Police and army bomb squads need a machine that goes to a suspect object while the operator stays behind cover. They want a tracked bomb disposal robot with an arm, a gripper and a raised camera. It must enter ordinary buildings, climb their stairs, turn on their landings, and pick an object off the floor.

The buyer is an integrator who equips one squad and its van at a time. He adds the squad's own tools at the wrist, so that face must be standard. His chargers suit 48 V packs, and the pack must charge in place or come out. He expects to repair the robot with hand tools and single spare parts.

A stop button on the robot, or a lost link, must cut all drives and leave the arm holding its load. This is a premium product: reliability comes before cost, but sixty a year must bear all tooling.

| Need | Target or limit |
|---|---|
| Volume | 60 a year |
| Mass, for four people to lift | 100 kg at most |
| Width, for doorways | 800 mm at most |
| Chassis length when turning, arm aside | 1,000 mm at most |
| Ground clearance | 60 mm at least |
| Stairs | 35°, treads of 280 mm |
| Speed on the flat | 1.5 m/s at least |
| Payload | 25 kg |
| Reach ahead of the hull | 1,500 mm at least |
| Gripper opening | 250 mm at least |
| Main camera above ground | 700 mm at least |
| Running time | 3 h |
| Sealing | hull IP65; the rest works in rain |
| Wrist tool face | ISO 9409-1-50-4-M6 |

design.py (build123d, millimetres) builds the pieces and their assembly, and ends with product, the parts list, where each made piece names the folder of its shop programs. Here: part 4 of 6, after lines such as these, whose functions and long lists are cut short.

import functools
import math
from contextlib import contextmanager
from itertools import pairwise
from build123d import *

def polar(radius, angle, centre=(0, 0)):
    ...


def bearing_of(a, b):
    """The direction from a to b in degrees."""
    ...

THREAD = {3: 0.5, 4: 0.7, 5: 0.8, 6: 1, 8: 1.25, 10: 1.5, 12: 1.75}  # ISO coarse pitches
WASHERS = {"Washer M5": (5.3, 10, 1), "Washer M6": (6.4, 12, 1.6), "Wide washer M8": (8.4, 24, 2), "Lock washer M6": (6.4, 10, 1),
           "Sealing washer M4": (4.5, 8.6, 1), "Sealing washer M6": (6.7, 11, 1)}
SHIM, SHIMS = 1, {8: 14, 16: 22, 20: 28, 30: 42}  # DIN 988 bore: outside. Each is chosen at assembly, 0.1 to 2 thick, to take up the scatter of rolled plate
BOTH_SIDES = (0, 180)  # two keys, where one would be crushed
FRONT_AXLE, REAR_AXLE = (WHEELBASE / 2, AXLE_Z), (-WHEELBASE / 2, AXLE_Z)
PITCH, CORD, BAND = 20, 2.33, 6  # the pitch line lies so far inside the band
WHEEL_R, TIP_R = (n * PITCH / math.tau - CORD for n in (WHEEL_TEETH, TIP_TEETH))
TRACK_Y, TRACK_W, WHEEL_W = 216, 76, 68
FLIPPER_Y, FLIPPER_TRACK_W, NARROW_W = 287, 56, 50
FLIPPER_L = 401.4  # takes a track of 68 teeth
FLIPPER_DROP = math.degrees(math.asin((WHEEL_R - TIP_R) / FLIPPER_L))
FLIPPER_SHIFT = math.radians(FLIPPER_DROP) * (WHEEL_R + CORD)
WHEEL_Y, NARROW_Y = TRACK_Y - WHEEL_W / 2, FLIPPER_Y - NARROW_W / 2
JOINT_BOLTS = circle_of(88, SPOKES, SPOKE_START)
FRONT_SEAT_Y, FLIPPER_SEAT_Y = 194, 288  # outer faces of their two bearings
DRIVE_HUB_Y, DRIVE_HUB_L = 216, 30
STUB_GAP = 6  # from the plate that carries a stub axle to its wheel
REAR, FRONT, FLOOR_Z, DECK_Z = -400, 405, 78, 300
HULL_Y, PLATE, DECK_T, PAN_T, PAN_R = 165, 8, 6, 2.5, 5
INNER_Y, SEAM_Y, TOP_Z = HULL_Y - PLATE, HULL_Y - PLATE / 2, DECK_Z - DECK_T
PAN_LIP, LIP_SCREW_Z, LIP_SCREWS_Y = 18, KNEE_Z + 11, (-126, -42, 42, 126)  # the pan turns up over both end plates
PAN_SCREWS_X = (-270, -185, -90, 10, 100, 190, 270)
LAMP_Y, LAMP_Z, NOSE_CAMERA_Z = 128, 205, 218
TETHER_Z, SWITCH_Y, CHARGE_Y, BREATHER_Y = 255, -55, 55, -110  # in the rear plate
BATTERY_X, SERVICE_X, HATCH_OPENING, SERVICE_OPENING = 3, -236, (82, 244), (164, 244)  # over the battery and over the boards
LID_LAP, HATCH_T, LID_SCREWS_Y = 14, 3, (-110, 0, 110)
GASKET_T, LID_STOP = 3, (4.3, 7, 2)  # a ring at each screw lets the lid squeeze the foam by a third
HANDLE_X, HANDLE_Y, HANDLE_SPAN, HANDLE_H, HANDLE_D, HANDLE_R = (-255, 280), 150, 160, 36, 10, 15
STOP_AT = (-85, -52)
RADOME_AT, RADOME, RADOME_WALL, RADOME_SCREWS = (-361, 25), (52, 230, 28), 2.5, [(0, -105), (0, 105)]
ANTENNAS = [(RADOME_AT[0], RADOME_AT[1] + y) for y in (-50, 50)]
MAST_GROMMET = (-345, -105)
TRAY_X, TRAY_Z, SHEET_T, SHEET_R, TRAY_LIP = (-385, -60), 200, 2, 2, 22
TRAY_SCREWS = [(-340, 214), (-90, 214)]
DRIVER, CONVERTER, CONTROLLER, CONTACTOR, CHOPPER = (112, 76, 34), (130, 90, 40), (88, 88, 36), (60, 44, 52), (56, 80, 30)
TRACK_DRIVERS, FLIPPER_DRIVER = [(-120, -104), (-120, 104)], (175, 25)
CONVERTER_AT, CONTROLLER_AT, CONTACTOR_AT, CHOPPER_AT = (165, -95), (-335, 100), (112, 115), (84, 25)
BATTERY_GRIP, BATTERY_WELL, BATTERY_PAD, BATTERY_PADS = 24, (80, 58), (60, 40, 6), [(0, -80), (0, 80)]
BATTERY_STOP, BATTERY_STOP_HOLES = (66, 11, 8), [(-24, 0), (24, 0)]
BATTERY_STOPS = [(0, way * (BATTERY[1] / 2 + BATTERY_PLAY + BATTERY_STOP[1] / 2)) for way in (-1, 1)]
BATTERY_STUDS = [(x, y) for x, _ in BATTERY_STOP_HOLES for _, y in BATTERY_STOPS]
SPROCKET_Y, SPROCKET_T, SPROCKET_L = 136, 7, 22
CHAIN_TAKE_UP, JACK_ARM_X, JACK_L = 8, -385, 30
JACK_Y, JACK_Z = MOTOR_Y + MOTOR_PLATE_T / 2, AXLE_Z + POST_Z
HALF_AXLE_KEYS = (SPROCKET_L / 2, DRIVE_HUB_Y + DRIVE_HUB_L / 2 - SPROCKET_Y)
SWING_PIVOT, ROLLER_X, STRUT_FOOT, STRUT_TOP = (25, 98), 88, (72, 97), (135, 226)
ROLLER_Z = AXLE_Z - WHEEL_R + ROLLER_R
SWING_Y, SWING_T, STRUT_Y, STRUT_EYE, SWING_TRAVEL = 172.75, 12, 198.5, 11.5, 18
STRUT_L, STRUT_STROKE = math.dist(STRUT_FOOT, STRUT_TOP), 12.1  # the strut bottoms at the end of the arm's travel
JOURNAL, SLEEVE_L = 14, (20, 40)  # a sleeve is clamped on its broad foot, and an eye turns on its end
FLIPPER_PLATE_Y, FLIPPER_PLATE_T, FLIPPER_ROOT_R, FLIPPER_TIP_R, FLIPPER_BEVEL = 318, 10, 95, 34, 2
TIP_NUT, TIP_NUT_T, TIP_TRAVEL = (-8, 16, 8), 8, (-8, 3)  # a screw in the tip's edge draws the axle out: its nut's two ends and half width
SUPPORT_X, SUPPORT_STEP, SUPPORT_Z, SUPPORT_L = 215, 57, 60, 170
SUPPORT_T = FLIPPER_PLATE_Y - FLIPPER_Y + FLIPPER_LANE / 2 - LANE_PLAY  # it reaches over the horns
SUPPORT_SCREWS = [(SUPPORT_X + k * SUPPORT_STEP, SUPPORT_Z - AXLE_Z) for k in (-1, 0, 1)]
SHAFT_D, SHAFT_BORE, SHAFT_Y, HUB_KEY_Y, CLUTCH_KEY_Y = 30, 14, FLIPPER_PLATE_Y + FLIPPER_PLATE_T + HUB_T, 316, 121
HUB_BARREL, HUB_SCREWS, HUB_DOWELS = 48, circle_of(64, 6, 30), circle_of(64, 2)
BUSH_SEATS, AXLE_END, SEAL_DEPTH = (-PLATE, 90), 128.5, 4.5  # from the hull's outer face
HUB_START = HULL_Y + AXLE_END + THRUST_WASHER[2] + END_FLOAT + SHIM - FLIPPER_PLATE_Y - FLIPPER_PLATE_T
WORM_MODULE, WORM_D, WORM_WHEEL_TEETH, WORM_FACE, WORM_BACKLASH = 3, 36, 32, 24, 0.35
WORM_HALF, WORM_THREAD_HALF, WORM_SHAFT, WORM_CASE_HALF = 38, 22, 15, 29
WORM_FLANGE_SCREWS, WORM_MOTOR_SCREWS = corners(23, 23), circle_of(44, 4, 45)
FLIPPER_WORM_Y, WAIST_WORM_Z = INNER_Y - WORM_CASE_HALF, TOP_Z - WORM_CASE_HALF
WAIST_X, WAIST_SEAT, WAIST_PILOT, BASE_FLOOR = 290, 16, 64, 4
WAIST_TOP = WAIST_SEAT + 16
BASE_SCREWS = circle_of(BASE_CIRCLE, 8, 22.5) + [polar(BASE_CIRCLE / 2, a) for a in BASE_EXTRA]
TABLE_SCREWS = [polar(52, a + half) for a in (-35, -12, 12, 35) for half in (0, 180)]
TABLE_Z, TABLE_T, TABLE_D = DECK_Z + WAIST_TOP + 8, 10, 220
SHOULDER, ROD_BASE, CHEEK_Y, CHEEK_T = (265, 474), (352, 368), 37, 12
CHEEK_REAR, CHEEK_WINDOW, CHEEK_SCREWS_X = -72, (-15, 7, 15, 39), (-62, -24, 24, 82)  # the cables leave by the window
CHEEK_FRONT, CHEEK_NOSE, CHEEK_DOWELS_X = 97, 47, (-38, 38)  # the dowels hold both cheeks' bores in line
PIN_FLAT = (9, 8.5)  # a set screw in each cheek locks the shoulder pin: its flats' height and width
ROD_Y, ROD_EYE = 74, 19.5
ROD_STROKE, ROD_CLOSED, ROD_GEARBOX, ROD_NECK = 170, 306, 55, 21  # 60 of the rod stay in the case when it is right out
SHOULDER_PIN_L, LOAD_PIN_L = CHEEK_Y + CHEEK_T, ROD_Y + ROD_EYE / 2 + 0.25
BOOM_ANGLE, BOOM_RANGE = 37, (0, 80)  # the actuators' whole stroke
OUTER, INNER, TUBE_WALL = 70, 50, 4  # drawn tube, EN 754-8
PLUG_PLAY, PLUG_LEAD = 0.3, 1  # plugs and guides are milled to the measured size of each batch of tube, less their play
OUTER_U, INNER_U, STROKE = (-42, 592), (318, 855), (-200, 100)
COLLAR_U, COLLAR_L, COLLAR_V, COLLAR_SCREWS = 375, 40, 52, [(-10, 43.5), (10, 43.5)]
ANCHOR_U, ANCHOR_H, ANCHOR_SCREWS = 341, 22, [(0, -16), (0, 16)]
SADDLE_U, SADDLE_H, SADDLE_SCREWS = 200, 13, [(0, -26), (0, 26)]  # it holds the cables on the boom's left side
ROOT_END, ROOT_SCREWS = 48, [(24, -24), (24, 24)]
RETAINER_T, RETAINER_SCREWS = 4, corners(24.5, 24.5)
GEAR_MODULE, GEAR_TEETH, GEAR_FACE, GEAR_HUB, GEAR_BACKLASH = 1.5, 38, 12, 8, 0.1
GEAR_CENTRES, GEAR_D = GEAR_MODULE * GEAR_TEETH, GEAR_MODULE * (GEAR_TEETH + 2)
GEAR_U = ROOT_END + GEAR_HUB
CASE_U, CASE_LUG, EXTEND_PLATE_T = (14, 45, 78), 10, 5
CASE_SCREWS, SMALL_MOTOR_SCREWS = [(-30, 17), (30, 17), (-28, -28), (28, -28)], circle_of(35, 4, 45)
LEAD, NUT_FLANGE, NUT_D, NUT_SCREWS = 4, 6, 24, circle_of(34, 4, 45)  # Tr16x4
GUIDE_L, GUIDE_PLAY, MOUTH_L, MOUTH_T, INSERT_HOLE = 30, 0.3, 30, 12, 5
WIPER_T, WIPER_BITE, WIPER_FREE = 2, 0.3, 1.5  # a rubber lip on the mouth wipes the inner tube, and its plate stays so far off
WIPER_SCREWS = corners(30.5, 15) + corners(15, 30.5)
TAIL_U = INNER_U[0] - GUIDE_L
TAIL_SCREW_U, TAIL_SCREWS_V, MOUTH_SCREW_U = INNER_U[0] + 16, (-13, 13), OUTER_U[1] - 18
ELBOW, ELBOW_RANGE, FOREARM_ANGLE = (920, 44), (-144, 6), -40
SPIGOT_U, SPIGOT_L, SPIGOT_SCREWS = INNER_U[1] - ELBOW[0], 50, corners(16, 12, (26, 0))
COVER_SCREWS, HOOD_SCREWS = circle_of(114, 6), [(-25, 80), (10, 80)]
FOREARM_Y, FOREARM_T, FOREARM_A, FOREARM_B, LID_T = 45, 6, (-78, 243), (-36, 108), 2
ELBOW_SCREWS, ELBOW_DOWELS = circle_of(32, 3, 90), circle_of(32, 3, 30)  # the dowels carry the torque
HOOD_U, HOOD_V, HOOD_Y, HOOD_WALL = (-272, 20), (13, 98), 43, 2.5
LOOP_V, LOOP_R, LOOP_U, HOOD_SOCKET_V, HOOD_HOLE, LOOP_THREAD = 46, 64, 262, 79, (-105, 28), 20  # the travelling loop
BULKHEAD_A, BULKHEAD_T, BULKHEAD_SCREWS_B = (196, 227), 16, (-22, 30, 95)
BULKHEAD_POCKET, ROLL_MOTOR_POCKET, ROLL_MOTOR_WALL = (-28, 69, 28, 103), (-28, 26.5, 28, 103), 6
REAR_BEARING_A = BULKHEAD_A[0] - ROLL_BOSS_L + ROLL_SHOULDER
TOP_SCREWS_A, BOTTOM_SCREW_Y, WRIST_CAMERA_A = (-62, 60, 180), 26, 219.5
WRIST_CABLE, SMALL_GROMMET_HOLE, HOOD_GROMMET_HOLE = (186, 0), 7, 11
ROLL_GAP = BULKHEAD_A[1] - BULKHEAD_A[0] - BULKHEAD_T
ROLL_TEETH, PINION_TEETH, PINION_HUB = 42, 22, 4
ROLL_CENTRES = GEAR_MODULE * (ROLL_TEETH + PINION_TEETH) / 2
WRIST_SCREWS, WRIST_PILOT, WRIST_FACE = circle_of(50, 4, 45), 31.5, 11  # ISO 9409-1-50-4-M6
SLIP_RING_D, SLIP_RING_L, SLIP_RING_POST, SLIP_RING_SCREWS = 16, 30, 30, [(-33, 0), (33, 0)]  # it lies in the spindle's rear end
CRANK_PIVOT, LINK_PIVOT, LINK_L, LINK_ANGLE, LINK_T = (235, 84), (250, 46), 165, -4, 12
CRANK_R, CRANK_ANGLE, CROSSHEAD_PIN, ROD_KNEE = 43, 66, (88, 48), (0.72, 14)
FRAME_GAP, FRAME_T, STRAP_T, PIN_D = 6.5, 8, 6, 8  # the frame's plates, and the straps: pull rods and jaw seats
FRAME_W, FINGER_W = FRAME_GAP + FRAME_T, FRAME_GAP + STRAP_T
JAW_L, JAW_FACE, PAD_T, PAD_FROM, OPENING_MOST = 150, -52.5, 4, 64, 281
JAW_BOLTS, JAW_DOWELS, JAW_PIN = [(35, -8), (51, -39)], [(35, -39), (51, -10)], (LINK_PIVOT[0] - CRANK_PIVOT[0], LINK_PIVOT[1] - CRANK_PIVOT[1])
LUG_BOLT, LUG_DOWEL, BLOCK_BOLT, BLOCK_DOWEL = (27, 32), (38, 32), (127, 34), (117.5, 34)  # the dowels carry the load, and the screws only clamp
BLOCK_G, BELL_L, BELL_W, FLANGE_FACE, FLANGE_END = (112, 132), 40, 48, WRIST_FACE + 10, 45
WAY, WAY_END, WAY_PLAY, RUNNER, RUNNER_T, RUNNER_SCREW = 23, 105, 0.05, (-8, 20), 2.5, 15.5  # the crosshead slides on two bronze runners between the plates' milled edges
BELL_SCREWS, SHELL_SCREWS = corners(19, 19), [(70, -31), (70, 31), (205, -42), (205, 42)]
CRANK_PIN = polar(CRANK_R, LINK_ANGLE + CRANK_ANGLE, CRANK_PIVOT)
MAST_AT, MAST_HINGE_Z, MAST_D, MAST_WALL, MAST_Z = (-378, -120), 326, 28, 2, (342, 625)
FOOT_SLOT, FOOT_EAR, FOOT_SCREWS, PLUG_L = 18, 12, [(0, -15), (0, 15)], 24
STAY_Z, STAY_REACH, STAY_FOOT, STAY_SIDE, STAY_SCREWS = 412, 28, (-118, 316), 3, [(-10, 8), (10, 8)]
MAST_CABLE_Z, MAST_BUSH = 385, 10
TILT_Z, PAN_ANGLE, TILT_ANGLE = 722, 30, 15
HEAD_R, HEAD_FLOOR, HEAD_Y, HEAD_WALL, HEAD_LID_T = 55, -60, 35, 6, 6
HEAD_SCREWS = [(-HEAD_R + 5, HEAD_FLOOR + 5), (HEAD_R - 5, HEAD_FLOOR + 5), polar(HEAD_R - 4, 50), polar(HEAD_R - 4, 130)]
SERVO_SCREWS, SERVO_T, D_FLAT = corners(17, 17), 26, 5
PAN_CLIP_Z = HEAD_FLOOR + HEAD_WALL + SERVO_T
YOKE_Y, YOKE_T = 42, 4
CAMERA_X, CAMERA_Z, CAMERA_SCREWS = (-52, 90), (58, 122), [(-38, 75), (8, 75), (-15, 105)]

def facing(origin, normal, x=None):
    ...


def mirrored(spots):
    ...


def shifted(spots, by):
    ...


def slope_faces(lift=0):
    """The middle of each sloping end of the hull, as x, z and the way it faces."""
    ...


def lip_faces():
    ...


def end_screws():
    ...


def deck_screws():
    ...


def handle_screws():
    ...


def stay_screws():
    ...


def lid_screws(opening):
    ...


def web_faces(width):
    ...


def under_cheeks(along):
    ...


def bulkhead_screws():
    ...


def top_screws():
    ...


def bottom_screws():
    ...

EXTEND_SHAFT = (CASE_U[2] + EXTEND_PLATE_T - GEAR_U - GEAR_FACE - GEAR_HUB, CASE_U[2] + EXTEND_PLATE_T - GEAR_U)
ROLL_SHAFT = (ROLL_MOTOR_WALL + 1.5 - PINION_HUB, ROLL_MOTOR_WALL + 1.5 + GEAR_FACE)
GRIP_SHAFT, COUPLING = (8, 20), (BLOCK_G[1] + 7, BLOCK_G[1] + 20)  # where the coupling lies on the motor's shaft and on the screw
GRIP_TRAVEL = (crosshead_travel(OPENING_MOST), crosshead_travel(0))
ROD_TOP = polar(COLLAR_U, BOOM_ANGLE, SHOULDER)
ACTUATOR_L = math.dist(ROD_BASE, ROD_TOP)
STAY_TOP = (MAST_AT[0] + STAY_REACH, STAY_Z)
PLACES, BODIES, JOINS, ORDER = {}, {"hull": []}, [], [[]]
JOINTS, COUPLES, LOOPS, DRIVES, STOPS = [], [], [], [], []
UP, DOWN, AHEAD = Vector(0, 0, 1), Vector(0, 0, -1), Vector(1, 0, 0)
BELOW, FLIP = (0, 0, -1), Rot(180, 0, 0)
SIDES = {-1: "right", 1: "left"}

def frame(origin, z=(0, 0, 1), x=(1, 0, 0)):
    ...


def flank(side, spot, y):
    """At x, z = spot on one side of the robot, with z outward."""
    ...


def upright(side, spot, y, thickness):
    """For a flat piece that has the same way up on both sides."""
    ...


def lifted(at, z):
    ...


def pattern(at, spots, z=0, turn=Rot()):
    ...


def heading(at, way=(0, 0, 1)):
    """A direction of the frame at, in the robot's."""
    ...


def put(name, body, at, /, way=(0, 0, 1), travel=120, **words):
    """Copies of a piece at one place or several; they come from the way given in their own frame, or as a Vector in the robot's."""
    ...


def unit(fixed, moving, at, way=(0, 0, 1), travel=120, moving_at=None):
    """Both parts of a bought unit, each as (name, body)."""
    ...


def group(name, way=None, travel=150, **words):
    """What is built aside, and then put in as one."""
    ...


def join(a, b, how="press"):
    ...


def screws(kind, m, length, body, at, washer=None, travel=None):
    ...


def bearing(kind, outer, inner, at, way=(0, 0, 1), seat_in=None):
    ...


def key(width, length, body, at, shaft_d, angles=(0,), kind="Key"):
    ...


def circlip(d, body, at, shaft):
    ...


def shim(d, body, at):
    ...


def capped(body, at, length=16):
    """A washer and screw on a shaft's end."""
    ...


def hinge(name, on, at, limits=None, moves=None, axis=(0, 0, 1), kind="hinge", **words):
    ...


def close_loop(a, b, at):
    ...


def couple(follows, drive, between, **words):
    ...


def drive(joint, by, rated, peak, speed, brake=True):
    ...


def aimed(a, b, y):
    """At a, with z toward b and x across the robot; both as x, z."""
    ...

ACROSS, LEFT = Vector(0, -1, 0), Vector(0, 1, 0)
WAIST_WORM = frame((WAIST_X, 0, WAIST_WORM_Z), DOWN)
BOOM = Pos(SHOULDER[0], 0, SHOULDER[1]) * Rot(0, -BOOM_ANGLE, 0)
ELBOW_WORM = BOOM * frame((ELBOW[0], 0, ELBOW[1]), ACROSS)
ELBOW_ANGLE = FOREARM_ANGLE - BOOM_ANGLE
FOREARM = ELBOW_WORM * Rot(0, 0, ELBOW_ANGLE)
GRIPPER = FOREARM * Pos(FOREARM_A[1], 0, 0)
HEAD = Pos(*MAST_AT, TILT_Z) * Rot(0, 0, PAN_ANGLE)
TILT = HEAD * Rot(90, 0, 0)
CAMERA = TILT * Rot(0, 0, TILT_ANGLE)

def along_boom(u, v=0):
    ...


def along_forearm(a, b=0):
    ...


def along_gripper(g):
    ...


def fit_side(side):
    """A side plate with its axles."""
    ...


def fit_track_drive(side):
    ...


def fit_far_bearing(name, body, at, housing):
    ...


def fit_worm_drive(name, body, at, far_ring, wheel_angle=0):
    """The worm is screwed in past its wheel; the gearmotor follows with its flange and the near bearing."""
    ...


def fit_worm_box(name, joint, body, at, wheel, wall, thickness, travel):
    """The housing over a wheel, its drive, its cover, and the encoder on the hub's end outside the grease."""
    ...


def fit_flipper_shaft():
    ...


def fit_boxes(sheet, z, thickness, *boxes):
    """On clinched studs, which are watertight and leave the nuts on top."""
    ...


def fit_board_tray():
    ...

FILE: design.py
def fit_hull():
    fit_side(1)
    fit_flipper_shaft()
    fit_track_drive(1)
    nose, tail = frame((FRONT - PLATE, 0, 0), AHEAD, LEFT), frame((REAR + PLATE, 0, 0), -AHEAD, ACROSS)
    ends, sides = [put("Front plate", "hull", nose), put("Rear plate", "hull", tail)], [f"{hand.title()} side-1" for hand in SIDES.values()]
    for plate, edges in (*((side, ends) for side in sides), ("Floor pan-1", ends + sides), ("Deck-1", ends + sides)):
        join(edges, plate, "glue")
    screws("Button", 4, 16, "hull", [flank(1, spot, HULL_Y) for spot in end_screws()])
    with group("right side", ACROSS, 450):
        fit_side(-1)
        fit_track_drive(-1)
    screws("Button", 4, 16, "hull", [flank(-1, spot, HULL_Y) for spot in end_screws()])
    for side, hand in SIDES.items():
        at = tail * Pos(-side * JACK_Y, JACK_Z, PLATE)
        put("Sealing washer M6", "hull", at, travel=20)
        with group(f"{hand} jack screw", -AHEAD, 40):
            screws("Cap", 6, JACK_L, "hull", lifted(at, REAR - JACK_ARM_X + JACK_L))
            put("Nut M6", "hull", lifted(at, WASHERS["Sealing washer M6"][2]), BELOW, 30)
    fit_board_tray()
    screws("Button", 4, 14, "hull", [flank(side, spot, HULL_Y) for side in SIDES for spot in TRAY_SCREWS], "Sealing washer M4")
    for lamp in pattern(nose, [(-LAMP_Y, LAMP_Z), (LAMP_Y, LAMP_Z)], PLATE):
        body = put("Lamp", "hull", lamp)
        join(put("Lamp lens", "hull", lifted(lamp, 26)), body, "glue")
    body = put("Nose camera", "hull", nose * Pos(0, NOSE_CAMERA_Z, PLATE))
    join(put("Camera window", "hull", nose * Pos(0, NOSE_CAMERA_Z, PLATE + 24)), body, "glue")
    for name, y in (("Tether socket", 0), ("Main switch", SWITCH_Y), ("Charge socket", CHARGE_Y), ("Breather", BREATHER_Y)):
        put(name, "hull", tail * Pos(-y, TETHER_Z, PLATE))
    with group("floor", DOWN, 150):
        pan = put("Floor pan", "hull", Pos(0, 0, FLOOR_Z))
        fit_boxes(pan, FLOOR_Z, PAN_T, ("Servo driver", DRIVER, FLIPPER_DRIVER), ("Converter", CONVERTER, CONVERTER_AT), ("Contactor", CONTACTOR, CONTACTOR_AT),
                  ("Brake chopper", CHOPPER, CHOPPER_AT))
        at = Pos(BATTERY_X, 0, FLOOR_Z)
        join(put("Stud M4x20", "hull", pattern(at, BATTERY_STUDS, -PAN_T), BELOW, 30), pan)
        put("Battery tray", "hull", at)
        put("Battery stop", "hull", pattern(at, BATTERY_STOPS, SHEET_T))
        put("Lock nut M4", "hull", pattern(at, BATTERY_STUDS, SHEET_T + BATTERY_STOP[2]), travel=60)
    seams = (-SEAM_Y, SEAM_Y)
    screws("Button", 4, 10, "hull", pattern(Pos(0, 0, FLOOR_Z - PAN_T), [(x, y) for x in PAN_SCREWS_X for y in seams], 0, FLIP)
           + [frame((x, y, z), (way, 0, -1), LEFT) for x, z, way in slope_faces(PAN_T) for y in seams]
           + [frame((x, y, LIP_SCREW_Z), (way, 0, 0), LEFT) for x, way in lip_faces() for y in LIP_SCREWS_Y])


def fit_waist():
    base, spindle_at = Pos(WAIST_X, 0, DECK_Z), Pos(WAIST_X, 0, WAIST_WORM_Z)
    cup = put("Turret base", "hull", base)
    join(cup, "Deck-1", "glue")  # flange sealant
    with group("waist spindle", UP, 150):
        spindle = put("Waist spindle", "turret", spindle_at)
        rings = bearing("RB12016", "hull", "turret", lifted(base, WAIST_SEAT), seat_in=cup)
        join(rings[1], spindle)
    put("Clamp ring", "hull", lifted(base, WAIST_TOP))
    screws("Flat", 6, 45, "hull", pattern(base, BASE_SCREWS, WAIST_TOP + 7))
    key(10, 22, "turret", spindle_at, 45, BOTH_SIDES)
    wheel = put("Worm wheel", "turret", WAIST_WORM)
    circlip(45, "turret", lifted(WAIST_WORM, WORM_FACE / 2 + 0.05), spindle)
    hinge("waist", "hull", WAIST_WORM, (-90, 90), "turret")
    drive("waist", fit_worm_box("waist", "waist", "turret", WAIST_WORM, wheel, "Deck-1", DECK_T, 120), 120, 240, 15)


def fit_deck():
    deck, underside = Pos(0, 0, DECK_Z), Pos(0, 0, TOP_Z)
    with group("deck", UP, 150):
        put("Deck", "hull", underside)
        fit_waist()
        put("Handle", "hull", pattern(deck, [(x, y) for x in HANDLE_X for y in (-HANDLE_Y, HANDLE_Y)]))
        put("Mast foot", "hull", deck * Pos(*MAST_AT))
        screws("Cap", 6, 16, "hull", pattern(underside, handle_screws() + shifted(FOOT_SCREWS, MAST_AT), 0, FLIP), "Sealing washer M6")
        put("Stay lug", "hull", deck * Pos(STAY_FOOT[0], MAST_AT[1]))
        screws("Button", 4, 16, "hull", pattern(underside, stay_screws(), 0, FLIP), "Sealing washer M4")
        put("Antenna", "hull", pattern(deck, ANTENNAS))
        join(put("Radome", "hull", deck * Pos(*RADOME_AT)), "Deck-1", "glue")  # a bead of sealant
        put("Tapping screw", "hull", pattern(underside, shifted(RADOME_SCREWS, RADOME_AT), 0, FLIP), travel=20)
        put("Cable gland", "hull", deck * Pos(*MAST_GROMMET))  # its insert has a hole for each of three cables
        put("Stop button", "hull", deck * Pos(*STOP_AT))
        put("Panel nut", "hull", underside * Pos(*STOP_AT) * FLIP)
    screws("Button", 4, 16, "hull", pattern(deck, deck_screws()))
    put("Battery", "hull", Pos(BATTERY_X, 0, FLOOR_Z + SHEET_T), travel=260)
    for name, x, opening, pads in (("Hatch", BATTERY_X, HATCH_OPENING, BATTERY_PADS), ("Service lid", SERVICE_X, SERVICE_OPENING, [])):
        at = Pos(x, 0, DECK_Z)
        with group(name.lower(), UP, 60):
            lid = put(name, "hull", lifted(at, LID_STOP[2]))
            join(put("Lid stop", "hull", pattern(at, lid_screws(opening)), BELOW, 20), lid, "glue")
            join(put(f"{name} gasket", "hull", at, BELOW), lid, "glue")
            join(put("Battery pad", "hull", pattern(at, pads, LID_STOP[2] - BATTERY_PAD[2]), BELOW), lid, "glue")
        screws("Button", 4, 12, "hull", pattern(at, lid_screws(opening), LID_STOP[2] + HATCH_T), "Sealing washer M4")


# ---------------------------------------------------------------- Running gear
def fit_idler(piece, name, carrier, at, thickness, turn=0, washer=False):
    """A roller or tip wheel on a stub axle, which stands on the face at of a plate."""
    axle = put("Stub axle", carrier, at)
    if washer:
        capped(carrier, lifted(at, -thickness) * FLIP, 30)
    else:
        screws("Button", 8, 25, carrier, lifted(at, -thickness) * FLIP)
    with group(name, heading(at), 80):
        wheel = put(piece, name, lifted(at, STUB_GAP) * Rot(0, 0, turn))
        for z, way in ((0, BELOW), (NARROW_W - 10, (0, 0, 1))):
            join(bearing("6003", name, carrier, lifted(at, STUB_GAP + z), way, wheel)[1], axle)
    circlip(17, carrier, lifted(at, STUB_GAP + NARROW_W + 0.05), axle)
    hinge(name, carrier, at, axis=LEFT)
    return wheel


def fit_suspension(side, end):
    name = f"{SIDES[side]} {'front' if end > 0 else 'rear'}"
    arm, outward = f"{name} arm", Vector(0, side, 0)
    pivot, foot, head, roller = ((end * x, z) for x, z in (SWING_PIVOT, STRUT_FOOT, STRUT_TOP, (ROLLER_X, ROLLER_Z)))
    put("Short sleeve", "hull", flank(side, pivot, HULL_Y))
    with group(arm, outward):
        plate = put("Swing arm", arm, frame((pivot[0], side * (SWING_Y + SWING_T / 2) + end * SWING_T / 2, pivot[1]), (0, -end, 0), (end, 0, 0)))
        join(put("Bush 14x16x12", arm, flank(side, pivot, SWING_Y)), plate)
        fit_idler("Roller", f"{name} roller", arm, flank(side, roller, SWING_Y + SWING_T), SWING_T)
    screws("Button", 8, 30, "hull", flank(side, pivot, HULL_Y + SLEEVE_L[0]), "Wide washer M8")
    put("Short sleeve", arm, flank(side, foot, SWING_Y + SWING_T))
    put("Long sleeve", "hull", flank(side, head, HULL_Y))
    barrel = aimed(head, foot, side * STRUT_Y)
    strut = unit(("Strut body", f"{name} strut"), ("Strut rod", f"{name} strut rod"), barrel, outward, moving_at=aimed(foot, head, side * STRUT_Y))
    screws("Button", 8, 30, arm, flank(side, foot, SWING_Y + SWING_T + SLEEVE_L[0]), "Wide washer M8")
    screws("Button", 8, 50, "hull", flank(side, head, HULL_Y + SLEEVE_L[1]), "Wide washer M8")
    hinge(arm, "hull", flank(side, pivot, SWING_Y), (0, SWING_TRAVEL), axis=Vector(0, -end, 0), holds_by=strut)  # no lock: the strut's gas presses the roller on the track
    hinge(f"{name} strut", "hull", barrel, axis=LEFT)
    hinge(f"{name} strut rod", f"{name} strut", barrel, (-STRUT_STROKE, 0), kind="slide")
    close_loop(f"{name} strut rod", arm, flank(side, foot, STRUT_Y))


def fit_track(name, body, at):
    """The rubber is moulded over its cord."""
    cord, belt = (put(f"{name} {part}", body, at, in_place="wound") for part in ("cord", "track"))
    join(belt, cord, "overmould")
    return belt


def fit_running_gear(side):
    hand, outward = SIDES[side], Vector(0, side, 0)
    rear, front = f"{hand} wheel", f"{hand} front wheel"
    for end in (-1, 1):
        fit_suspension(side, end)
    key(8, 25, rear, flank(side, REAR_AXLE, SPROCKET_Y + HALF_AXLE_KEYS[1]), 25)
    driver = put("Drive wheel", rear, flank(side, REAR_AXLE, WHEEL_Y))
    capped(rear, flank(side, REAR_AXLE, DRIVE_HUB_Y + DRIVE_HUB_L))
    at, axle = lambda y: flank(side, FRONT_AXLE, y), f"Hollow axle-{1 if side > 0 else 2}"
    with group(front, outward, 200):
        idler = put("Front wheel", front, at(WHEEL_Y))
        root = put("Flipper wheel", front, at(NARROW_Y))
        screws("Cap", 5, 45, front, pattern(at(NARROW_Y), JOINT_BOLTS, web_faces(NARROW_W)[1]))
        join(bearing("6009", front, "hull", at(FRONT_SEAT_Y), BELOW, idler)[1], axle)
        join(bearing("6009", front, "hull", at(FLIPPER_SEAT_Y - 16), seat_in=root)[1], axle)
    circlip(45, "hull", at(FLIPPER_SEAT_Y + 0.05), axle)
    belt = fit_track("Main", "hull", upright(side, REAR_AXLE, TRACK_Y, 0))  # endless: it goes on with the drive wheel while the axle is slack
    hinge(front, "hull", at(WHEEL_Y), axis=LEFT)
    couple(front, f"{hand} track", [idler, driver], belt=belt)

    drop, face = Rot(0, 0, -FLIPPER_DROP), FLIPPER_PLATE_Y + FLIPPER_PLATE_T
    join(put("Seal 30x37x4", "hull", at(HULL_Y + AXLE_END - SEAL_DEPTH)), axle)
    put("Thrust washer", "hull", at(HULL_Y + AXLE_END))
    shim(SHAFT_D, "flippers", at(face + HUB_START - SHIM))
    key(8, 36, "flippers", at(HUB_KEY_Y), SHAFT_D, BOTH_SIDES)
    with group(f"{hand} flipper", outward, 120):
        put("Flipper plate" if side < 0 else "Left flipper plate", "flippers", plate := upright(side, FRONT_AXLE, FLIPPER_PLATE_Y, FLIPPER_PLATE_T) * drop)
        hub = put("Flipper hub", "flippers", at(face))
        join(put("Dowel 8x20", "flippers", pattern(at(FLIPPER_PLATE_Y), HUB_DOWELS), travel=30), hub)
        screws("Button", 6, 20, "flippers", pattern(at(FLIPPER_PLATE_Y), HUB_SCREWS, 0, FLIP))
        put("Track support", "flippers", frame((FRONT_AXLE[0] + SUPPORT_X, side * (FLIPPER_PLATE_Y - SUPPORT_T), SUPPORT_Z), outward, (-side, 0, 0)), BELOW)
        screws("Cap", 6, 30, "flippers", [flank(side, spot, face) for spot in shifted(SUPPORT_SCREWS, FRONT_AXLE)])
        put("Tip nut", "flippers", plate * Pos(FLIPPER_L, 0, (FLIPPER_PLATE_T - TIP_NUT_T) / 2), outward, 30)
        screws("Cap", 5, 25, "flippers", plate * facing((FLIPPER_L + FLIPPER_TIP_R, 0, FLIPPER_PLATE_T / 2), (1, 0, 0)).location)
        turn = math.degrees(FLIPPER_SHIFT / (TIP_R + CORD)) - FLIPPER_DROP
        tip = fit_idler("Tip wheel", f"{hand} tip wheel", "flippers", flank(side, polar(FLIPPER_L, -FLIPPER_DROP, FRONT_AXLE), FLIPPER_PLATE_Y) * FLIP, FLIPPER_PLATE_T, side * turn, True)
    put("Hub cap", "flippers", at(SHAFT_Y), travel=30)
    belt = fit_track("Flipper", "flippers", upright(side, FRONT_AXLE, FLIPPER_Y, 0) * drop)  # endless: it goes on before the plate, with the tip wheel slack
    couple(f"{hand} tip wheel", front, [tip, root], belt=belt)


# ---------------------------------------------------------------- Arm
def fit_turret():
    table = Pos(WAIST_X, 0, TABLE_Z)
    with group("turret", UP):
        plate = put("Turret plate", "turret", table)
        join(put("Waist seal", "turret", table, travel=40), plate)
        join(put("Dowel 6x30", "turret", pattern(table, under_cheeks(CHEEK_DOWELS_X), -8), travel=40), plate)
        put("Cheek", "turret", [upright(side, (WAIST_X, TABLE_Z + TABLE_T), CHEEK_Y, CHEEK_T) for side in SIDES], UP)
        screws("Button", 6, 20, "turret", pattern(table, under_cheeks(CHEEK_SCREWS_X), 4, FLIP))
    join(plate, "Waist spindle-1", "glue")  # flange sealant
    screws("Cap", 6, 25, "turret", pattern(table, TABLE_SCREWS, TABLE_T - 6))

def fit_telescope():
    rotor, spin = "extend screw", Rot(0, 0, -90)
    put("Outer tube", "boom", BOOM)
    with group("inner boom", heading(BOOM, (-1, 0, 0)), 950):
        root = put("Root block", "boom", BOOM)
        with group("extend screw", heading(along_boom(0)), 60):
            screw, nut = unit(("Extend screw", rotor), ("Extend nut", "slide"), along_boom(0) * spin, moving_at=along_boom(TAIL_U))
            key(4, 16, rotor, along_boom(ROOT_END + 10) * spin, 12)
            gear = put("Spur gear", rotor, along_boom(GEAR_U) * spin, BELOW)
            put("Retainer", "boom", along_boom(ROOT_END), BELOW)
            join(bearing("3201", "boom", rotor, along_boom(ROOT_END - 16), BELOW, root)[1], screw)
            put("Lock nut M12", rotor, along_boom(ROOT_END - 16) * FLIP)
        screws("Button", 4, 12, "boom", pattern(along_boom(ROOT_END + RETAINER_T), RETAINER_SCREWS))
        put("Tail guide", "slide", along_boom(TAIL_U), travel=200)
        screws("Cap", 4, 16, "slide", pattern(along_boom(TAIL_U), NUT_SCREWS, -NUT_FLANGE, FLIP))
        put("Inner tube", "slide", BOOM, (1, 0, 0), 150)
        screws("Flat", 5, 16, "slide", [BOOM * flank(side, (TAIL_SCREW_U, v), INNER / 2) for side in SIDES for v in TAIL_SCREWS_V])
    screws("Button", 6, 16, "boom", pattern(BOOM, ROOT_SCREWS, OUTER / 2))
    join(put("Flanged bush", "boom", [BOOM * flank(side, (0, 0), OUTER / 2) for side in SIDES]), root)
    mouth = [BOOM * flank(side, (MOUTH_SCREW_U, v), OUTER / 2) for side in SIDES for v in (-15, 15)]
    with group("mouth guide", heading(along_boom(0)), 320):
        guide = put("Mouth guide", "boom", along_boom(OUTER_U[1]))
        join(put("Insert M4x5", "boom", [lifted(at, -TUBE_WALL - PLUG_PLAY / 2) for at in mouth], travel=20), guide)
    screws("Button", 4, 8, "boom", mouth)
    lip = along_boom(OUTER_U[1] + MOUTH_T)
    put("Wiper", "boom", lip, travel=320)
    put("Wiper plate", "boom", lifted(lip, WIPER_T), travel=320)
    put("Tapping screw", "boom", pattern(lip, WIPER_SCREWS, 2 * WIPER_T), travel=20)
    at = along_boom(0, -GEAR_CENTRES)
    face, mesh = lifted(at, CASE_U[2] + EXTEND_PLATE_T) * FLIP, Rot(0, 0, -90 + 180 / GEAR_TEETH)
    with group("extend drive", heading(BOOM, BELOW), 100):
        motor = unit(("Extend motor", "boom"), ("Extend motor shaft", "extend motor"), face, moving_at=face * mesh)
        put("Extend plate", "boom", lifted(at, CASE_U[2]), BELOW)
        screws("Button", 4, 12, "boom", pattern(face, SMALL_MOTOR_SCREWS, EXTEND_PLATE_T))
        pinion = put("Spur gear", "extend motor", lifted(face * mesh, EXTEND_SHAFT[1] - GEAR_FACE))
        put("Gear washer", "extend motor", lifted(face * mesh, EXTEND_SHAFT[1]), travel=20)
        screws("Button", 4, 10, "extend motor", lifted(face * mesh, EXTEND_SHAFT[1] + 2.5))
        put("Extend case", "boom", at, BELOW)
        screws("Button", 4, 12, "boom", pattern(at, CASE_SCREWS, CASE_U[2] + EXTEND_PLATE_T))
    screws("Cap", 6, 25, "boom", pattern(BOOM, ROOT_SCREWS, -OUTER / 2 - CASE_LUG, FLIP))
    halves = [BOOM * flank(side, (COLLAR_U, 0), 0) for side in SIDES]
    put("Collar half", "boom", halves)
    screws("Cap", 6, 35, "boom", [spot for half in halves for spot in pattern(half, COLLAR_SCREWS, 20)])
    put("Junction", "boom", BOOM * Pos(ANCHOR_U, 0, OUTER / 2))
    screws("Button", 3, 25, "boom", pattern(BOOM * Pos(ANCHOR_U, 0, OUTER / 2), ANCHOR_SCREWS, ANCHOR_H))
    put("Cable saddle", "boom", saddle := BOOM * flank(1, (SADDLE_U, 0), OUTER / 2))
    screws("Button", 3, 16, "boom", pattern(saddle, SADDLE_SCREWS, SADDLE_H))
    hinge("extend", "boom", along_boom(TAIL_U), STROKE, "slide", kind="slide")
    hinge(rotor, "boom", along_boom(0))
    hinge("extend motor", "boom", at)
    couple(rotor, "extend", [screw, nut], ratio=-360 / LEAD, unit=True)
    couple("extend motor", rotor, [pinion, gear], ratio=-1)
    STOPS.extend({"joint": "extend", "at": end, "between": [nut, screw]} for end in STROKE)
    drive("extend", motor, 1200, 2400, 25)


def clip_pin(pin, d, at):
    shim(d, "turret", at)
    circlip(d, "turret", lifted(at, SHIM + 0.05), pin)


def fit_actuator(side):
    hand = SIDES[side]
    case, ram, at = f"{hand} actuator", f"{hand} actuator rod", aimed(ROD_BASE, ROD_TOP, side * ROD_Y)
    actuator = unit(("Actuator", case), ("Actuator rod", ram), at, ACROSS, 200, lifted(at, ACTUATOR_L))
    hinge(case, "turret", at, axis=ACROSS)
    hinge(ram, case, at, [round(ROD_CLOSED + out - ACTUATOR_L, 1) for out in (0, ROD_STROKE)], kind="slide")
    close_loop(ram, "boom", flank(side, ROD_TOP, ROD_Y))
    return actuator


def fit_shoulder():
    with group("boom", heading(BOOM), 250):
        fit_telescope()
    pin = put("Shoulder pin", "turret", flank(-1, SHOULDER, 0), travel=200)
    for side in SIDES:
        clip_pin(pin, 20, flank(side, SHOULDER, SHOULDER_PIN_L))
    screws("Set", 6, 12, "turret", [Pos(SHOULDER[0], side * (CHEEK_Y + CHEEK_T / 2), SHOULDER[1] + PIN_FLAT[0] + 12) for side in SIDES])
    hinge("shoulder", "turret", flank(-1, SHOULDER, 0), [angle - BOOM_ANGLE for angle in BOOM_RANGE], "boom")
    with group("load pin", LEFT, 200):
        pin = put("Load pin", "turret", flank(-1, ROD_BASE, 0))
        fit_actuator(1)
        put("Rod spacer", "turret", flank(1, ROD_BASE, CHEEK_Y + CHEEK_T), ACROSS, 200)
    put("Rod spacer", "turret", flank(-1, ROD_BASE, CHEEK_Y + CHEEK_T))
    drive("shoulder", fit_actuator(-1), 820, 1020, 5)
    clip_pin(pin, 16, flank(-1, ROD_BASE, LOAD_PIN_L))
    put("Shoulder screw 16x20", "boom", [flank(side, ROD_TOP, ROD_Y + 10) for side in SIDES], travel=60)


def fit_elbow():
    at, faces = ELBOW_WORM, (ELBOW_WORM, ELBOW_WORM * FLIP)
    with group("elbow", heading(along_boom(0)), 300):
        far_ring = fit_far_bearing("elbow", "slide", at, put("Elbow case", "slide", at))
        with group("elbow shaft", ACROSS, 100):
            shaft = put("Elbow shaft", "forearm", FOREARM)
            join(put("Dowel 8x20", "forearm", pattern(FOREARM, ELBOW_DOWELS, FOREARM_Y + FOREARM_T - 20) + pattern(FOREARM, ELBOW_DOWELS, 20 - FOREARM_Y - FOREARM_T, FLIP), travel=30), shaft)
            key(10, 22, "forearm", FOREARM, 45, BOTH_SIDES, "Square key")
            wheel = put("Worm wheel", "forearm", FOREARM)
        for k, face in enumerate(faces):
            put("Elbow spacer", "forearm", lifted(face, WORM_FACE / 2))
            with group(f"elbow cover {k + 1}", heading(face), 60):
                cover = put("Elbow cover", "slide", lifted(face, WORM_CASE_HALF))
                bearing("6809", "slide", "forearm", lifted(face, WORM_FACE / 2 + 13), BELOW, cover)
            screws("Button", 4, 10, "slide", pattern(face, COVER_SCREWS, WORM_CASE_HALF + 4))
            put("Elbow spacer", "forearm", lifted(face, FOREARM_Y - 13))
        motor, worm = fit_worm_drive("elbow", "slide", at, far_ring, ELBOW_ANGLE)
    screws("Flat", 5, 16, "slide", [BOOM * flank(side, (INNER_U[1] - u, v), INNER / 2) for side in SIDES for u, v in SPIGOT_SCREWS])
    with group("hood", heading(at, (-1, 0, 0)), 290):
        hood = put("Motor hood", "slide", at)
        join(put("Hood grommet", "slide", at * Pos(*HOOD_HOLE, HOOD_Y - HOOD_WALL), travel=20), hood, "snap")
        socket = at * frame((HOOD_U[0], HOOD_SOCKET_V, 0), (-1, 0, 0), (0, 0, 1))
        put("Loop socket", "slide", socket, travel=20)
        put("Socket nut", "slide", lifted(socket, -HOOD_WALL) * FLIP, travel=300)
    screws("Button", 4, 12, "slide", pattern(at, HOOD_SCREWS, HOOD_Y - 8) + pattern(at, HOOD_SCREWS, 8 - HOOD_Y, FLIP))
    hinge("elbow", "slide", at, [angle - ELBOW_ANGLE for angle in ELBOW_RANGE], "forearm")
    couple("elbow worm", "elbow", [worm, wheel], ratio=WORM_WHEEL_TEETH)
    drive("elbow", motor, 260, 400, 8.5)


def fit_forearm():
    rear, front = (along_forearm(a) for a in BULKHEAD_A)
    spin, ahead = along_forearm(FOREARM_A[1]) * Rot(0, 0, 90), heading(rear)
    put("Right forearm", "forearm", lifted(FOREARM, FOREARM_Y))
    put("Left forearm", "forearm", lifted(FOREARM, -FOREARM_Y), BELOW)
    screws("Flat", 6, 20, "forearm", pattern(FOREARM, ELBOW_SCREWS, FOREARM_Y + FOREARM_T) + pattern(FOREARM, ELBOW_SCREWS, -FOREARM_Y - FOREARM_T, FLIP))
    with group("roll drive", ahead, 200):
        spindle = put("Roll spindle", "gripper", spin)
        with group("roll front", -ahead, 80):
            plate = put("Roll front", "forearm", front)
            bearing("6007", "forearm", "gripper", front, BELOW, plate)
            far_ring = bearing("6001", "forearm", "roll motor", front * Pos(0, ROLL_CENTRES), BELOW, plate)[1]
        key(6, 14, "gripper", lifted(spin, BULKHEAD_A[1] - ROLL_GAP / 2 - FOREARM_A[1]), 30)
        gear = put("Roll gear", "gripper", lifted(spin, BULKHEAD_A[1] - ROLL_GAP / 2 - GEAR_FACE / 2 - FOREARM_A[1]), BELOW)
        put("Roll spacer", "gripper", lifted(rear, BULKHEAD_T), BELOW)
        face, mesh = along_forearm(BULKHEAD_A[0] + BULKHEAD_T - ROLL_MOTOR_WALL, ROLL_CENTRES), Rot(0, 0, -90 + 180 / PINION_TEETH)
        with group("roll bulkhead", -ahead, 80):
            plate = put("Roll bulkhead", "forearm", rear)
            bearing("3005", "forearm", "gripper", along_forearm(REAR_BEARING_A), seat_in=plate)
            motor = unit(("Roll motor", "forearm"), ("Roll motor shaft", "roll motor"), face, BELOW, moving_at=face * mesh)
            screws("Flat", 4, 16, "forearm", pattern(face, SMALL_MOTOR_SCREWS, ROLL_MOTOR_WALL))
            pinion = put("Roll pinion", "roll motor", lifted(face * mesh, ROLL_SHAFT[1] - GEAR_FACE))
        join(far_ring, motor[1])
        put("Slotted nut KMK5", "gripper", along_forearm(REAR_BEARING_A) * FLIP)
        join(unit(("Slip ring", "forearm"), ("Slip ring rotor", "gripper"), rear, BELOW)[1], spindle, "glue")
        screws("Cap", 3, 40, "forearm", pattern(rear, SLIP_RING_SCREWS, -SLIP_RING_POST - 3, FLIP))
    screws("Flat", 5, 16, "forearm", pattern(FOREARM, bulkhead_screws(), FOREARM_Y + FOREARM_T) + pattern(FOREARM, bulkhead_screws(), -FOREARM_Y - FOREARM_T, FLIP))
    lid = FOREARM * frame((0, FOREARM_B[1], 0), (0, 1, 0))
    with group("forearm top", heading(lid), 80):
        cover = put("Forearm top", "forearm", lid)
        join(put("Small grommet", "forearm", lid * Pos(*WRIST_CABLE), travel=20), cover, "snap")
        camera = put("Wrist camera", "forearm", lid * Pos(WRIST_CAMERA_A, 0, LID_T))
        join(put("Camera window", "forearm", lid * frame((WRIST_CAMERA_A + 24, 0, LID_T + 38), (1, 0, 0), (0, 1, 0))), camera, "glue")
        screws("Button", 3, 8, "forearm", pattern(lid, [(WRIST_CAMERA_A, -12), (WRIST_CAMERA_A, 12)], 0, FLIP))
    screws("Button", 3, 8, "forearm", pattern(lid, top_screws(), LID_T))
    belly = FOREARM * frame((0, FOREARM_B[0] + LID_T, 0), (0, -1, 0))
    put("Forearm bottom", "forearm", belly)
    screws("Button", 3, 8, "forearm", pattern(belly, bottom_screws(), LID_T))
    hinge("roll", "forearm", rear, moves="gripper")
    hinge("roll motor", "forearm", face)
    couple("roll motor", "roll", [pinion, gear], ratio=-ROLL_TEETH / PINION_TEETH)
    drive("roll", motor, 25, 40, 45)


def fit_finger_pin(body, at, piece="Finger pin", half=FINGER_W):
    pin = put(piece, body, lifted(at, half) * FLIP, BELOW, 50)
    shim(PIN_D, body, lifted(at, -half) * FLIP)
    join(put("E-clip", body, lifted(at, -half - SHIM - 0.05) * FLIP, (-1, 0, 0), 15), pin, "snap")


def fit_finger(name, at):
    crank, link, jaw, pull = (f"{name} {part}" for part in ("crank", "link", "jaw", "rod"))
    swing, layers = Rot(0, 0, LINK_ANGLE), (FRAME_GAP, -FINGER_W)
    knuckle = at * Pos(*polar(LINK_L, LINK_ANGLE, CRANK_PIVOT))
    for piece, body, pivot in (("Crank link", crank, CRANK_PIVOT), ("Inner link", link, LINK_PIVOT)):
        put(piece, body, at * Pos(*pivot, -LINK_T / 2) * swing, (1, 0, 0))
        fit_finger_pin("gripper", at * Pos(*pivot), "Frame pin", FRAME_W)
        hinge(body, "gripper", at * Pos(*pivot))
    start = at * Pos(*CROSSHEAD_PIN) * Rot(0, 0, bearing_of(CROSSHEAD_PIN, CRANK_PIN))
    for z in layers:
        put("Pull rod", pull, lifted(start, z), (0, 0, math.copysign(1, z)))
    for spot in (CROSSHEAD_PIN, CRANK_PIN):
        fit_finger_pin(pull, at * Pos(*spot))
    with group(jaw, heading(at, (1, 0, 0))):
        finger = put("Jaw", jaw, knuckle)
        join(put("Jaw pad", jaw, knuckle * frame(((JAW_L + PAD_FROM) / 2, JAW_FACE, 0), (0, -1, 0))), finger, "glue")
        join(put("Dowel 6x24", jaw, pattern(knuckle, JAW_DOWELS, -12), travel=30), finger)
        for z in layers:
            put("Jaw seat", jaw, lifted(knuckle, z), (0, 0, math.copysign(1, z)))
        screws("Button", 5, 12, jaw, pattern(knuckle, JAW_BOLTS, FINGER_W) + pattern(knuckle, JAW_BOLTS, -FINGER_W, FLIP))
    for spot in ((0, 0), JAW_PIN):
        fit_finger_pin(jaw, knuckle * Pos(*spot))
    hinge(pull, "crosshead", start)
    hinge(jaw, crank, knuckle)
    close_loop(pull, crank, at * Pos(*CRANK_PIN))
    close_loop(link, jaw, knuckle * Pos(*JAW_PIN))


def fit_gripper():
    axis, rotor, faces = along_gripper(0), "grip screw", (GRIPPER, GRIPPER * FLIP)
    end = lifted(axis, BLOCK_G[1])
    flange = put("Grip flange", "gripper", axis)
    screws("Cap", 6, 20, "gripper", pattern(axis, WRIST_SCREWS, FLANGE_FACE))
    with group("gripper", heading(axis), 150):
        nut_at = lifted(axis, CROSSHEAD_PIN[0] - 8)
        screw, nut = unit(("Grip screw", rotor), ("Grip nut", "crosshead"), axis, moving_at=nut_at)
        put("Crosshead", "crosshead", lifted(axis, CROSSHEAD_PIN[0]))
        screws("Cap", 4, 16, "crosshead", pattern(nut_at, NUT_SCREWS, -NUT_FLANGE, FLIP))
        runners = [face * frame((CROSSHEAD_PIN[0], WAY - WAY_PLAY - RUNNER_T, 0), (0, 1, 0)) for face in faces]
        put("Runner", "crosshead", runners, (1, 0, 0), 40)
        screws("Flat", 3, 8, "crosshead", [at * Pos(RUNNER_SCREW, 0, RUNNER_T) for at in runners])
        with group("grip block", heading(axis), 80):
            carrier = put("Grip block", "gripper", axis)
            join(bearing("3201", "gripper", rotor, lifted(end, -16), seat_in=carrier)[1], screw)
        put("Lock nut M12", rotor, end)
        put("Coupling", rotor, lifted(axis, COUPLING[0]))
        with group("grip motor", heading(axis), 80):
            put("Grip bell", "gripper", end)
            face = lifted(end, BELL_L) * FLIP
            motor = unit(("Grip motor", "gripper"), ("Grip motor shaft", rotor), face, BELOW)
            screws("Cap", 4, 16, "gripper", pattern(face, SMALL_MOTOR_SCREWS, 6))
        screws("Cap", 4, 50, "gripper", pattern(end, BELL_SCREWS, BELL_L))
        join(put("Dowel 6x30", "gripper", [face * Pos(*BLOCK_DOWEL, -15) for face in faces], travel=40), carrier)
        put("Grip plate", "gripper", [lifted(face, FRAME_GAP) for face in faces])
        screws("Button", 5, 30, "gripper", [face * Pos(*BLOCK_BOLT, FRAME_W) for face in faces], "Washer M5")
    join(put("Dowel 8x30", "gripper", [face * Pos(*LUG_DOWEL, -15) for face in faces], travel=40), flange)
    screws("Button", 5, 30, "gripper", [face * Pos(*LUG_BOLT, FRAME_W) for face in faces], "Washer M5")
    hinge("grip", "gripper", nut_at, GRIP_TRAVEL, "crosshead", kind="slide")
    hinge(rotor, "gripper", axis)
    for name, face in zip(("upper", "lower"), faces):
        fit_finger(name, face)
    put("Grip shell", "gripper", list(faces))
    screws("Cap", 4, 12, "gripper", [spot for face in faces for spot in pattern(face, SHELL_SCREWS, FRAME_W + 6.5)])
    couple(rotor, "grip", [screw, nut], ratio=-360 / LEAD, unit=True)
    drive("grip", motor, 4400, 6000, 3.3, False)  # at the crosshead: 390 N at each pad as drawn, 860 N wide open; the screw locks itself


# ---------------------------------------------------------------- Mast
def fit_head():
    floor, ends = lifted(HEAD, HEAD_FLOOR + HEAD_WALL), (TILT, TILT * FLIP)
    with group("head", UP, 100):
        put("Head shell", "head", TILT)
        pan = unit(("Pan servo", "head"), ("Pan servo output", "mast"), floor, heading(TILT), moving_at=Pos(*MAST_AT, TILT_Z + HEAD_FLOOR + HEAD_WALL))
        with group("neck", DOWN, 50):
            neck = put("Head neck", "head", HEAD)
            join(bearing("6003", "head", "mast", lifted(HEAD, -91), BELOW, neck)[1], "Pan spindle-1")
        screws("Cap", 4, 25, "head", pattern(HEAD, SERVO_SCREWS, -72, FLIP))
    join(put("Circlip 12", "mast", lifted(HEAD, PAN_CLIP_Z + 0.05), travel=10), "Pan spindle-1", "snap")
    face = lifted(ends[1], HEAD_Y) * FLIP
    with group("servo lid", heading(ends[1]), 60):
        lid = put("Servo lid", "head", TILT * frame((0, 0, -HEAD_Y), DOWN, -AHEAD))
        rings = [bearing("6801", "head", "camera", lifted(ends[1], HEAD_Y + HEAD_LID_T - 5), seat_in=lid)]
        tilt = unit(("Tilt servo", "head"), ("Tilt servo output", "camera"), face, moving_at=lifted(CAMERA, -HEAD_Y))
        screws("Flat", 4, 16, "head", pattern(ends[1], SERVO_SCREWS, HEAD_Y + HEAD_LID_T))
    with group("head lid", heading(TILT), 60):
        lid = put("Head lid", "head", lifted(TILT, HEAD_Y))
        rings.append(bearing("6801", "head", "camera", lifted(TILT, HEAD_Y + HEAD_LID_T - 5), seat_in=lid))
    seat_z = HEAD_Y + HEAD_LID_T - 2.6
    put("Tapping screw", "head", pattern(TILT, HEAD_SCREWS, seat_z) + pattern(TILT, HEAD_SCREWS, -seat_z, FLIP), travel=20)
    join([ring[1] for ring in rings], put("Tilt shaft", "camera", CAMERA))
    join(put("Camera arm", "camera", lifted(CAMERA, YOKE_Y)), "Tilt shaft-1", "glue")  # retaining compound takes up the play; the other arm pulls off
    put("Camera arm", "camera", lifted(CAMERA, -YOKE_Y - YOKE_T), BELOW)
    camera = put("Zoom camera", "camera", CAMERA, (0, 1, 0))
    join(put("Zoom window", "camera", CAMERA * frame((CAMERA_X[1] - 6, sum(CAMERA_Z) / 2, 0), (1, 0, 0), (0, 1, 0))), camera, "glue")
    for face, spots in ((CAMERA, CAMERA_SCREWS), (CAMERA * FLIP, mirrored(CAMERA_SCREWS))):
        screws("Button", 4, 10, "camera", pattern(face, spots, YOKE_Y + YOKE_T))
        put("Tilt washer", "camera", lifted(face, YOKE_Y + YOKE_T), travel=20)
        screws("Button", 4, 10, "camera", lifted(face, YOKE_Y + YOKE_T + 2.5))
    hinge("pan", "mast", HEAD, (-175 - PAN_ANGLE, 175 - PAN_ANGLE), "head")
    hinge("tilt", "head", TILT, (-30 - TILT_ANGLE, 90 - TILT_ANGLE), "camera")
    drive("pan", pan, 2, 4, 40, False)
    drive("tilt", tilt, 2, 4, 40, False)


def fit_mast():
    at = lambda z: Pos(*MAST_AT, z)
    beside = lambda z, y: frame((MAST_AT[0], MAST_AT[1] + y, z), (0, math.copysign(1, y), 0))
    with group("mast", UP, 80):
        tube = put("Mast tube", "mast", at(MAST_Z[0]))
        put("Stay collar", "mast", at(STAY_Z), BELOW)
        screws("Button", 5, 10, "mast", beside(STAY_Z, -20))
        join(put("Mast bush", "mast", beside(MAST_CABLE_Z, MAST_D / 2), travel=20), tube, "glue")
        put("Mast heel", "mast", at(MAST_HINGE_Z), BELOW)
        put("Pan spindle", "mast", at(TILT_Z))
        screws("Button", 5, 10, "mast", [beside(z, MAST_D / 2) for z in (MAST_Z[0] + PLUG_L / 2, MAST_Z[1] - PLUG_L / 2)])
        fit_head()
    put("Shoulder screw 10x30", "hull", beside(MAST_HINGE_Z, -FOOT_SLOT / 2 - FOOT_EAR), travel=60)
    barrel = aimed(STAY_FOOT, STAY_TOP, MAST_AT[1])
    stay = unit(("Stay body", "stay"), ("Stay rod", "stay rod"), barrel, UP, 60, moving_at=aimed(STAY_TOP, STAY_FOOT, MAST_AT[1]))
    for body, spot in (("hull", STAY_FOOT), ("mast", STAY_TOP)):
        put("Shoulder screw 6x6", body, flank(-1, spot, STAY_SIDE - MAST_AT[1]), travel=25)
    hinge("mast", "hull", at(MAST_HINGE_Z), (0, 90), axis=ACROSS, holds_by=stay)
    hinge("stay", "hull", barrel, axis=ACROSS)
    hinge("stay rod", "stay", barrel, (0, 105), kind="slide")
    close_loop("stay rod", "mast", flank(-1, STAY_TOP, -MAST_AT[1]))


def fit_robot():
    fit_hull()
    fit_deck()
    for side in SIDES:
        fit_running_gear(side)
    fit_turret()
    fit_shoulder()
    fit_elbow()
    fit_forearm()
    fit_gripper()
    fit_mast()


def copies(name, shape):
    return [shape.moved(at) for at in PLACES[name]]


# ================================================================ Parts list
BLACK, ANODISED, STEEL, BRIGHT = "#1d1e20 paint", "#1d1e20 anodised", "blackened steel", "stainless steel"
MADE = {
    ("aluminium 6061-T6", ANODISED): """Right side, Left side, Front plate, Rear plate, Deck, Hatch, Service lid, Battery stop, Drive wheel, Front wheel, Flipper wheel, Motor plate, Left motor plate, Motor spacer,
        Nut bar, Tension block, Axle housing, Swing arm, Flipper plate, Left flipper plate, Worm flange, Worm housing, Worm cover, Turret base, Clamp ring, Turret plate, Cheek, Rod spacer, Outer tube, Inner tube, Root block,
        Retainer, Extend case, Extend plate, Collar half, Elbow case, Elbow cover, Elbow spacer, Right forearm, Left forearm, Forearm top, Forearm bottom, Roll bulkhead, Roll front, Grip bell,
        Wiper plate, Roll spacer, Mast foot, Mast heel, Mast tube, Stay collar, Stay lug, Head neck, Head lid, Servo lid, Camera arm""",
    ("aluminium 7075-T6", ANODISED): """Hollow axle, Flipper hub, Hub cap, Waist spindle, Elbow shaft, Roll spindle, Grip flange, Grip plate, Grip block, Crosshead, Pull rod, Crank link,
        Inner link, Jaw seat, Jaw, Pan spindle, Tilt shaft, Stub axle, End washer, Short sleeve, Long sleeve""",
    ("aluminium 5052-H32", ANODISED): "Floor pan, Board tray, Battery tray",
    ("steel C45", STEEL): "Sprocket, Clutch hub, Clutch cone, Spur gear, Roll gear, Roll pinion, Worm spacer",
    ("stainless steel 420", BRIGHT): "Half axle, Flipper shaft, Shoulder pin, Finger pin, Frame pin",  # bar that is sold hardened and tempered, 600 MPa yield
    ("stainless steel 303", BRIGHT): "Gear washer, Tip nut",
    ("stainless steel 304", BLACK): "Handle",
    ("phosphor bronze", "bronze"): "Runner",
    ("acetal (POM)", "#1d1e20 plastic"): "Tip wheel, Roller, Track support, Mouth guide, Tail guide",
    ("PA12", "#2b2c2f plastic"): "Radome, Motor hood, Grip shell, Head shell",
    ("rubber NR", "black rubber"): "Main track, Flipper track, Jaw pad",
    ("rubber NBR", "black rubber"): "Wiper",
    ("foam", "black rubber"): "Hatch gasket, Service lid gasket, Battery pad",  # closed-cell EPDM
    ("FR4", "green"): "Power board, Joint card",
}


def female(m, spots, z0, z1):
    return [{"male": False, "d": m, "pitch": THREAD[m], "from": [x, y, z0], "to": [x, y, z1]} for x, y in spots]


def thread(male, d, pitch, z0, z1):
    return [{"male": male, "d": d, "pitch": pitch, "from": [0, 0, z0], "to": [0, 0, z1]}]


def bought(what, grams=None, finish=None, **words):
    return {"bought": what, **({"grams": grams} if grams else {}), **({"finish": finish} if finish else {}), **words}


def two_parts(names, what, grams, finish=BLACK, threads=((), ()), moving=BRIGHT):
    return {name: bought(what, g, f, **({"threads": list(t)} if t else {})) for name, g, f, t in zip(names, grams, (finish, moving), threads)}


def worm_motor(name, what, grams):
    return two_parts((f"{name} motor", f"{name} motor shaft"), what + ", 52 mm head, long 15 mm shaft and brake", (grams, 190), threads=(female(4, WORM_MOTOR_SCREWS, 0, -12), ()))


def small_motor(name, what, grams, shaft_end=()):
    return two_parts((f"{name} motor", f"{name} motor shaft"), what + ", 42 mm head, multi-turn absolute encoder (5 V, RS-485)", (grams, 40), threads=(female(4, SMALL_MOTOR_SCREWS, 0, -12), shaft_end))


def box(what, grams):
    return bought(what, grams, "dark grey paint")
